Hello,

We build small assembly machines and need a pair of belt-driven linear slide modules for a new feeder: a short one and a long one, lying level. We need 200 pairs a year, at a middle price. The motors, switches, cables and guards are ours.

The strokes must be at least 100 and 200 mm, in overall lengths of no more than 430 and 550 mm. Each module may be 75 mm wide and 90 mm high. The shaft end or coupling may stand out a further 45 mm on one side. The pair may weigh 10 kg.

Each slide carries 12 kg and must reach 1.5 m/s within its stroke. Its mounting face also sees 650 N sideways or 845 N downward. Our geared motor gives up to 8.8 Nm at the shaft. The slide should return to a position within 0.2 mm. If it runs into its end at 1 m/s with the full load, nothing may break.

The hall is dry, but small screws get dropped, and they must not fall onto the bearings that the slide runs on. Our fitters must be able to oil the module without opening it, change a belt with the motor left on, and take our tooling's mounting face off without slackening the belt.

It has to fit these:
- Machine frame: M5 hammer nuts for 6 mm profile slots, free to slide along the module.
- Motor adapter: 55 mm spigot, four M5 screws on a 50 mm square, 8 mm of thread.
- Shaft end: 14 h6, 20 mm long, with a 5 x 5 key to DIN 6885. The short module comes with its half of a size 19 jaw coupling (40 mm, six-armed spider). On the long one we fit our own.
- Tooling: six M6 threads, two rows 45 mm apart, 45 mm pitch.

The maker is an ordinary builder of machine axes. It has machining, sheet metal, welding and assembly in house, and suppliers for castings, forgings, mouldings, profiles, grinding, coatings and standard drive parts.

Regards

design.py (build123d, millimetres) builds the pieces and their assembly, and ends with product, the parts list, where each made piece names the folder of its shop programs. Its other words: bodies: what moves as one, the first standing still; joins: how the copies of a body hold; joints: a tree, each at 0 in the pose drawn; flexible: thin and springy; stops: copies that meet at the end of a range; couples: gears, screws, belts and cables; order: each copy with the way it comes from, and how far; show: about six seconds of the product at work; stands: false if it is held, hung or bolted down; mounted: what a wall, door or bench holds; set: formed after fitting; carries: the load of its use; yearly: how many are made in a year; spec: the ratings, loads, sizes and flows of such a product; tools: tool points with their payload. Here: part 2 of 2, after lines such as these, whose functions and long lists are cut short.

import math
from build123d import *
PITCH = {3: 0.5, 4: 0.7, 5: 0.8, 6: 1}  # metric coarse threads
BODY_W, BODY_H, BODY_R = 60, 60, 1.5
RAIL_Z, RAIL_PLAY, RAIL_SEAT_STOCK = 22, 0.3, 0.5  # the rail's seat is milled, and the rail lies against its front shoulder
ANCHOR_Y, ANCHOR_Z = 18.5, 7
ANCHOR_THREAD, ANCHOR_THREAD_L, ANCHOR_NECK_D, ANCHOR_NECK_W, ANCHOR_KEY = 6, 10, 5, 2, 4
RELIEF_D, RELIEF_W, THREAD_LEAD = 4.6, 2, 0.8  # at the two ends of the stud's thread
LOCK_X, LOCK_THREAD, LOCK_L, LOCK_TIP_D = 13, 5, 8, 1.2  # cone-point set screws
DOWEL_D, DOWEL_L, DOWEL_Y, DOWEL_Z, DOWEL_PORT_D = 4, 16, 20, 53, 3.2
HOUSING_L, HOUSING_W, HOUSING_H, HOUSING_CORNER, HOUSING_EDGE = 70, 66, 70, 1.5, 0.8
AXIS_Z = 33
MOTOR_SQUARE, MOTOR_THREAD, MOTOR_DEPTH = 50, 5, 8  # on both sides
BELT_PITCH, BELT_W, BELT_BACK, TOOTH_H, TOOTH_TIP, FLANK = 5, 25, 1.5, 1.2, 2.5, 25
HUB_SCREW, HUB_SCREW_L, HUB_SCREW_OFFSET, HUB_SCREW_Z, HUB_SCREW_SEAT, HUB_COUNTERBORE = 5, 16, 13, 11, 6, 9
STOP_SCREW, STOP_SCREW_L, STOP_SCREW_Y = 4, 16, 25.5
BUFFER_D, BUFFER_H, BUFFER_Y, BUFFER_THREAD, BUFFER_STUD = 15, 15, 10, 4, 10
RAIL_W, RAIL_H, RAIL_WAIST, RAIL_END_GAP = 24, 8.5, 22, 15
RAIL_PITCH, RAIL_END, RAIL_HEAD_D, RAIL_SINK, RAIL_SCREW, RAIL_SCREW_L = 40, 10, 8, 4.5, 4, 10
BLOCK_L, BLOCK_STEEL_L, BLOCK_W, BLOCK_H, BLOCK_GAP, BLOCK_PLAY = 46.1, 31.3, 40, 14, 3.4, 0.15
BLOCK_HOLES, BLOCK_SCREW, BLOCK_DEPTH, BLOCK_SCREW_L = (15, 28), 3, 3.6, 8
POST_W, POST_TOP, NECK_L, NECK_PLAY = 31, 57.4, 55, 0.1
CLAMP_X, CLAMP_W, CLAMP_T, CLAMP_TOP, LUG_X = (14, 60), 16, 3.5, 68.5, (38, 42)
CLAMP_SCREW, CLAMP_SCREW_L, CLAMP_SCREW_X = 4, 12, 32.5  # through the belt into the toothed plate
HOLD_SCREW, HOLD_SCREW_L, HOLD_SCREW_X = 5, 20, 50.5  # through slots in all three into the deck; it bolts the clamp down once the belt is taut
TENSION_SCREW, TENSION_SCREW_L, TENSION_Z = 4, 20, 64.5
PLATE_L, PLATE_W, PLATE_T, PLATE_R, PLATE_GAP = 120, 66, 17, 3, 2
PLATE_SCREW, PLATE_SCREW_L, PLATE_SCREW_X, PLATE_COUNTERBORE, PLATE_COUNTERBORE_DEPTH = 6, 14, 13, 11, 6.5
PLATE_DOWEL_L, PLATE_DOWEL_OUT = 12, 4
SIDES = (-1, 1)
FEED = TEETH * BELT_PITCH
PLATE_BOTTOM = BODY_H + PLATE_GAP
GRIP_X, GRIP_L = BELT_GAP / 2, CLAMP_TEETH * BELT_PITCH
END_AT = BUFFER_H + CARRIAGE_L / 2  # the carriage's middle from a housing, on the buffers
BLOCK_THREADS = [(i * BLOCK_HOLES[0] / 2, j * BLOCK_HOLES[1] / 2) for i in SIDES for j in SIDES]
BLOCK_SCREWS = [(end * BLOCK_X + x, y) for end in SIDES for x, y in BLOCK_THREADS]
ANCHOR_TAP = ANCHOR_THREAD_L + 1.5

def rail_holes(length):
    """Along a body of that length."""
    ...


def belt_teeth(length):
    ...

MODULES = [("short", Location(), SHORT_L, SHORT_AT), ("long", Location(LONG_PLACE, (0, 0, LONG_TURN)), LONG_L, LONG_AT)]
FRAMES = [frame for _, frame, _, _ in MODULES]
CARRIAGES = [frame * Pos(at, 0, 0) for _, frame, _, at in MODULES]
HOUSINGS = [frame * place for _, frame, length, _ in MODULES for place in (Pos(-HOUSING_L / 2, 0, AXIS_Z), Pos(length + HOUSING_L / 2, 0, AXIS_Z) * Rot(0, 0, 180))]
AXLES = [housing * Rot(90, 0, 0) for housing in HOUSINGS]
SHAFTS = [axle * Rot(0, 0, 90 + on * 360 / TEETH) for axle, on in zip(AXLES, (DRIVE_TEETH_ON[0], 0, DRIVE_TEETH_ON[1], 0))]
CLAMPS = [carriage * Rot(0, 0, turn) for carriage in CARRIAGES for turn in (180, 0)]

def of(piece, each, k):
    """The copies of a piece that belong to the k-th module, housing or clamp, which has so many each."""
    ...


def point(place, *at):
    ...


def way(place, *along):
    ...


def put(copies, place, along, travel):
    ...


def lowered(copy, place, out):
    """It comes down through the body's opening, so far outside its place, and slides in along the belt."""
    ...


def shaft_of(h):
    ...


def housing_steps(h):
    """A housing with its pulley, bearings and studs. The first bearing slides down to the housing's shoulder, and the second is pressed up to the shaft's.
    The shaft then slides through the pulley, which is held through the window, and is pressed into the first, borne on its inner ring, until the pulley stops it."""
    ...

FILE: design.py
def carriage_steps(m):
    """A carriage with its blocks, which stand on their transport rail, and its toothed plates."""
    frame, up, down = FRAMES[m], (0, 0, 1), (0, 0, -1)
    return [{"put": [f"Carriage-{m + 1}"]}, put([f"Plate dowel-{m + 1}"], frame, up, 15), put([f"Oiler-{m + 1}"], frame, (0, 1, 0), 10),
            put(of("Guide block", 2, m), frame, down, 10), put([f"Wiper felt-{m + 1}"], frame, down, 15), put(of("Block screw", len(BLOCK_SCREWS), m), frame, up, 35),
            *[put([f"Toothed plate-{n + 1}"], CLAMPS[n], (1, 0, 0), GRIP_L) for n in (2 * m, 2 * m + 1)]]


def module_steps(m):
    name, frame, length, at = MODULES[m]
    size, up, before = name.capitalize(), (0, 0, 1), sum(len(rail_holes(module[2])) for module in MODULES[:m])
    steps = [put([f"{size} body-1"], frame, up, BODY_H), put([f"{size} rail-1"], frame, (1, 0, 0), length),
             put([f"Rail screw-{before + k + 1}" for k in range(len(rail_holes(length)))], frame, up, 50),
             {"group": f"{name} carriage", "steps": carriage_steps(m)}, put([f"@{name} carriage"], frame, (-1, 0, 0), at + 70)]
    for h in (2 * m, 2 * m + 1):
        steps += [{"group": f"stop {h + 1}", "steps": [{"put": [f"Stop bar-{h + 1}"]}, put(of("Buffer", 2, h), HOUSINGS[h], (1, 0, 0), 15)]},
                  put([f"@stop {h + 1}"], HOUSINGS[h], (-1, 0, 0), 20), put(of("Stop screw", 2, h), HOUSINGS[h], (-1, 0, 0), 20),
                  {"group": f"housing {h + 1}", "steps": housing_steps(h)}, put([f"@housing {h + 1}"], HOUSINGS[h], (-1, 0, 0), 30)]
        steps += [put([screw], HOUSINGS[h], (0, side, 0), 12) for screw, side in zip(of("Lock screw", 2, h), SIDES)]
    # The belt goes in edgewise through the opening. The chambers and the return channel lead it round as the drive pulley is turned,
    # and its ends are laid on the open toothed plates. It is changed the same way, with the housings and the motor left on.
    steps.append({"put": [f"{size} belt-1"], "in_place": "threaded"})
    # The hold-down screws are snug while the tension screws draw the belt to 450 N, and are tightened after.
    for n in (2 * m, 2 * m + 1):
        steps += [lowered(f"Belt clamp-{n + 1}", CLAMPS[n], NECK_L / 2 - CLAMP_X[0] + 1), put([f"Clamp screw-{n + 1}"], frame, up, 25),
                  put([f"Hold-down screw-{n + 1}"], frame, up, 35), lowered(f"Tension screw-{n + 1}", CLAMPS[n], TENSION_SCREW_L + 1)]
    return steps + [put([f"Carriage plate-{m + 1}"], frame, up, 15), put(of("Plate screw", 2, m), frame, up, 25), put([f"Stub key-{m + 1}"], SHAFTS[2 * m], (1, 0, 0), 6)]


bodies, joints, couples, stops, joins = {"frame": []}, [], [], [], [["Jaw hub-1", "Drive shaft-1", "clamp"]]
for m, (name, frame, length, at) in enumerate(MODULES):
    size, slide = name.capitalize(), f"{name} slide"
    bodies[f"{name} carriage"] = [copy for piece, each in (
        ("Carriage", 1), ("Carriage plate", 1), ("Plate dowel", 1), ("Plate screw", 2), ("Guide block", 2), ("Block screw", len(BLOCK_SCREWS)), ("Wiper felt", 1), ("Oiler", 1),
        ("Toothed plate", 2), ("Belt clamp", 2), ("Clamp screw", 2), ("Hold-down screw", 2), ("Tension screw", 2)) for copy in of(piece, each, m)]
    travel = [END_AT - at, length - END_AT - at]
    joints.append({"name": slide, "type": "slide", "on": "frame", "moves": f"{name} carriage", "at": point(frame, at, 0, RAIL_Z + RAIL_H), "axis": way(frame, 1, 0, 0), "range": travel})
    stops += [{"joint": slide, "at": end, "between": [f"Carriage-{m + 1}", of("Buffer", 2, h)[0]]} for h, end in enumerate(travel, 2 * m)]
    joins += [[f"Plate dowel-{m + 1}", f"Carriage-{m + 1}", "press"], [f"Oiler-{m + 1}", f"Carriage-{m + 1}", "press"], [f"Stub key-{m + 1}", f"Drive shaft-{m + 1}", "press"]]
    for h, role in enumerate(("drive", "idler"), 2 * m):
        wheel = f"{name} {role} pulley"
        bodies[wheel] = [shaft_of(h), f"Pulley-{h + 1}", f"Pulley key-{h + 1}", *of("Pulley flange", 2, h), *of("Bearing inner ring", 2, h), *of("Shaft circlip", 2, h)]
        joints.append({"name": f"{name} {role}", "type": "hinge", "on": "frame", "moves": wheel, "at": point(HOUSINGS[h], 0, 0, 0), "axis": way(frame, 0, 1, 0)})
        joins += [[copy, f"Pulley-{h + 1}", "stake"] for copy in of("Pulley flange", 2, h)] + [[f"Pulley-{h + 1}", shaft_of(h), "glue"]]
        joins += [[copy, shaft_of(h), "snap"] for copy in of("Shaft circlip", 2, h)] + [[f"Bore circlip-{h + 1}", f"Housing-{h + 1}", "snap"]]
        joins += [[copy, shaft_of(h), "press"] for copy in of("Bearing inner ring", 2, h) + of("Pulley key", 1, h)]
        joins += [[copy, f"Housing-{h + 1}", "press"] for copy in of("Housing dowel", 2, h)]
    bodies[f"{name} drive pulley"].append(f"Stub key-{m + 1}")
    # The host's motor turns the pulley, and the belt runs with the carriage, to which its ends are bolted.
    couples += [{"follows": f"{name} drive", "drive": slide, "ratio": 360 / FEED, "between": [f"Pulley-{2 * m + 1}", f"Toothed plate-{2 * m + 1}"], "belt": f"{size} belt-1"},
                {"follows": f"{name} idler", "drive": f"{name} drive", "between": [f"Pulley-{2 * m + 2}", f"Pulley-{2 * m + 1}"], "belt": f"{size} belt-1"}]
bodies["short drive pulley"] += ["Jaw hub-1", "Hub screw-1"]

SILVER, BRONZE = "#c9d0d4 anodised aluminium", "#3b3322 anodised aluminium"
GUIDE_NAME = "profile rail and carriage miniature 12 wide (MGW12C), light preload, rail cut to length, 3.92 kN, static 5.59 kN and 70 N m of roll"

product = {
    "name": "Belt-driven linear slide modules, size 60",
    "yearly": 200,  # pairs: 400 modules
    "pieces": {
        "Short body": {"folder": "short_body", "material": "aluminium 6063-T6", "finish": SILVER},
        "Long body": {"folder": "long_body", "material": "aluminium 6063-T6", "finish": SILVER},
        "Housing": {"folder": "housing", "material": "aluminium 6063-T6", "finish": BRONZE,
                    "threads": [{"male": False, "d": ANCHOR_THREAD, "pitch": PITCH[ANCHOR_THREAD], "from": [HOUSING_L / 2, side * ANCHOR_Y, ANCHOR_Z - AXIS_Z],
                                 "to": [HOUSING_L / 2 - ANCHOR_TAP, side * ANCHOR_Y, ANCHOR_Z - AXIS_Z]} for side in SIDES]},
        "Anchor stud": {"folder": "anchor_stud", "material": "free-cutting steel 11SMnPb30", "finish": "blackened steel",
                        "threads": [{"male": True, "d": ANCHOR_THREAD, "pitch": PITCH[ANCHOR_THREAD], "from": [0, 0, -RELIEF_W], "to": [0, 0, -ANCHOR_THREAD_L]}]},
        "Stop bar": {"folder": "stop_bar", "material": "structural steel S355", "finish": "zinc steel"},
        "Pulley": {"folder": "pulley", "material": "aluminium 6061-T6", "finish": SILVER, "set": True},
        "Pulley flange": {"folder": "pulley_flange", "material": "galvanised steel DX51D", "finish": "zinc steel"},
        "Drive shaft": {"folder": "drive_shaft", "material": "steel C45", "finish": "blackened steel"},
        "Idler shaft": {"folder": "idler_shaft", "material": "steel C45", "finish": "blackened steel"},
        "Jaw hub": {"folder": "jaw_hub", "material": "aluminium 6061-T6", "finish": "aluminium"},
        "Carriage": {"folder": "carriage", "material": "aluminium 6061-T6", "finish": SILVER},
        "Wiper felt": {"folder": "wiper_felt", "material": "felt", "finish": "#d8d2bd felt"},
        "Belt clamp": {"folder": "belt_clamp", "material": "steel C45", "finish": "blackened steel"},
        "Toothed plate": {"folder": "toothed_plate", "material": "aluminium 6061-T6", "finish": "aluminium"},
        "Carriage plate": {"folder": "carriage_plate", "material": "aluminium 6061-T6", "finish": "#b9c1c3 anodised aluminium"},
        **{f"{name.capitalize()} belt": {"bought": f"timing belt AT5, {BELT_W} wide, open, {belt_teeth(length) * BELT_PITCH} long, polyurethane with steel cords",
                                         "material": "TPU", "finish": "#c3d8de plastic", "grams": round(0.085 * belt_teeth(length) * BELT_PITCH), "flexible": True}
           for name, _, length, _ in MODULES},
        "Bearing inner ring": {"bought": "BEARING 6004", "grams": 19},
        "Bearing outer ring": {"bought": "BEARING 6004", "finish": "blackened steel", "grams": 50},
        "Bore circlip": {"bought": "bore circlip DIN 472 42 x 1.75, groove 44.5 x 1.85", "material": "spring steel", "finish": "steel", "grams": 5.4},
        "Shaft circlip": {"bought": "shaft circlip DIN 471 20 x 1.2, groove 19 x 1.3", "material": "spring steel", "finish": "blackened spring steel", "grams": 1.3},
        "Pulley key": {"bought": "parallel key DIN6885 A 6 x 6 x 20, steel C45", "material": "steel C45", "finish": "bright steel", "grams": 5.3},
        "Stub key": {"bought": "parallel key DIN6885 A 5 x 5 x 16, steel C45", "material": "steel C45", "finish": "blackened steel", "grams": 2.9},
        **{f"{name.capitalize()} rail": {"bought": GUIDE_NAME, "material": "bearing steel", "finish": "ground steel", "grams": round(1.49 * (length - 2 * RAIL_END_GAP))}
           for name, _, length, _ in MODULES},
        "Guide block": {"bought": GUIDE_NAME, "material": "bearing steel", "finish": "ground steel", "grams": 71,
                        "threads": [{"male": False, "d": BLOCK_SCREW, "pitch": PITCH[BLOCK_SCREW], "from": [x, y, BLOCK_H], "to": [x, y, BLOCK_H - BLOCK_DEPTH]} for x, y in BLOCK_THREADS]},
        "Oiler": {"bought": "press-in ball oiler 4 x 5, brass", "material": "brass", "finish": "brass", "grams": 0.4},
        "Buffer": {"bought": "rubber stop buffer 15 x 15 M4, type D, one stud 10 mm, 75 Shore A", "material": "rubber CR", "finish": "black rubber", "grams": 6,
                   "threads": [{"male": True, "d": BUFFER_THREAD, "pitch": PITCH[BUFFER_THREAD], "from": [0, 0, 0], "to": [0, 0, -BUFFER_STUD]}]},
        "Lock screw": {"bought": "cone-point set screw ISO 4027 M5 x 8", "material": "steel 45H", "finish": "blackened steel", "grams": 0.8,
                       "threads": [{"male": True, "d": LOCK_THREAD, "pitch": PITCH[LOCK_THREAD], "from": [0, 0, 0], "to": [0, 0, (LOCK_THREAD - LOCK_TIP_D) / 2 - LOCK_L]}]},
        "Housing dowel": {"bought": f"ISO2338 {DOWEL_D}x{DOWEL_L}"},
        "Plate dowel": {"bought": f"ISO2338 {DOWEL_D}x{PLATE_DOWEL_L}"},
        "Stop screw": {"bought": f"ISO4762 M{STOP_SCREW}x{STOP_SCREW_L}"},
        "Rail screw": {"bought": f"ISO4762 M{RAIL_SCREW}x{RAIL_SCREW_L}"},
        "Block screw": {"bought": f"ISO4762 M{BLOCK_SCREW}x{BLOCK_SCREW_L}"},
        "Clamp screw": {"bought": f"ISO10642 M{CLAMP_SCREW}x{CLAMP_SCREW_L}"},
        "Hold-down screw": {"bought": f"ISO7380 M{HOLD_SCREW}x{HOLD_SCREW_L}"},
        "Tension screw": {"bought": "self-locking socket head screw M4 x 20, ISO 4762, 10.9, with polyamide patch DIN 267-28", "material": "bolt steel 23MnB4", "finish": "blackened steel", "grams": 2.6,
                          "threads": [{"male": True, "d": TENSION_SCREW, "pitch": PITCH[TENSION_SCREW], "from": [0, 0, 0], "to": [0, 0, -TENSION_SCREW_L]}]},
        "Plate screw": {"bought": f"ISO4762 M{PLATE_SCREW}x{PLATE_SCREW_L}", "finish": "blackened steel"},
        "Hub screw": {"bought": f"ISO4762 M{HUB_SCREW}x{HUB_SCREW_L}"},
    },
    "bodies": bodies,
    "joins": joins,  # threads with no lock of their own get threadlocker
    "joints": joints,
    "couples": couples,
    "stops": stops,
    "tools": [{"on": f"Carriage plate-{m + 1}", "at": point(place, 0, 0, PLATE_BOTTOM + PLATE_T), "payload_kg": 12} for m, place in enumerate(CARRIAGES)],
    "carries": [{"on": [f"Carriage plate-{m + 1}"], "newtons": 845} for m in range(len(MODULES))],
    "order": [*module_steps(0), put(["Jaw hub-1"], AXLES[0], (0, 0, 1), 25), put(["Hub screw-1"], SHAFTS[0], (0, 1, 0), 30), *module_steps(1)],
    "show": [{"move": {"short slide": 97, "long slide": 191}, "seconds": 1.6}, {"move": {"short slide": -11, "long slide": -25}, "seconds": 1.6},
             {"move": {"short slide": 50, "long slide": 101}, "seconds": 1.4}, {"move": {"short slide": 0, "long slide": 0}, "seconds": 1.4}],
    "stands": False,  # bolted down by the bodies' slots
    "mounted": ["Short body-1", "Long body-1"],
    # No motor, switch or cable is fitted: the host machine brings them, and the guard over the gap between plate and housing.
    "spec": {"grams": 8000,
             "loads": [load for m, (name, frame, _, _) in enumerate(MODULES) for load in
                       ({"on": f"Carriage plate-{m + 1}", "newtons": 650, "way": way(frame, 0, 1, 0)}, {"joint": f"{name} drive", "newton_metres": 8.8})],
             "mates": [[f"Housing-{h + 1}", f"holes {MOTOR_SQUARE}"] for h in range(len(HOUSINGS))]},
}
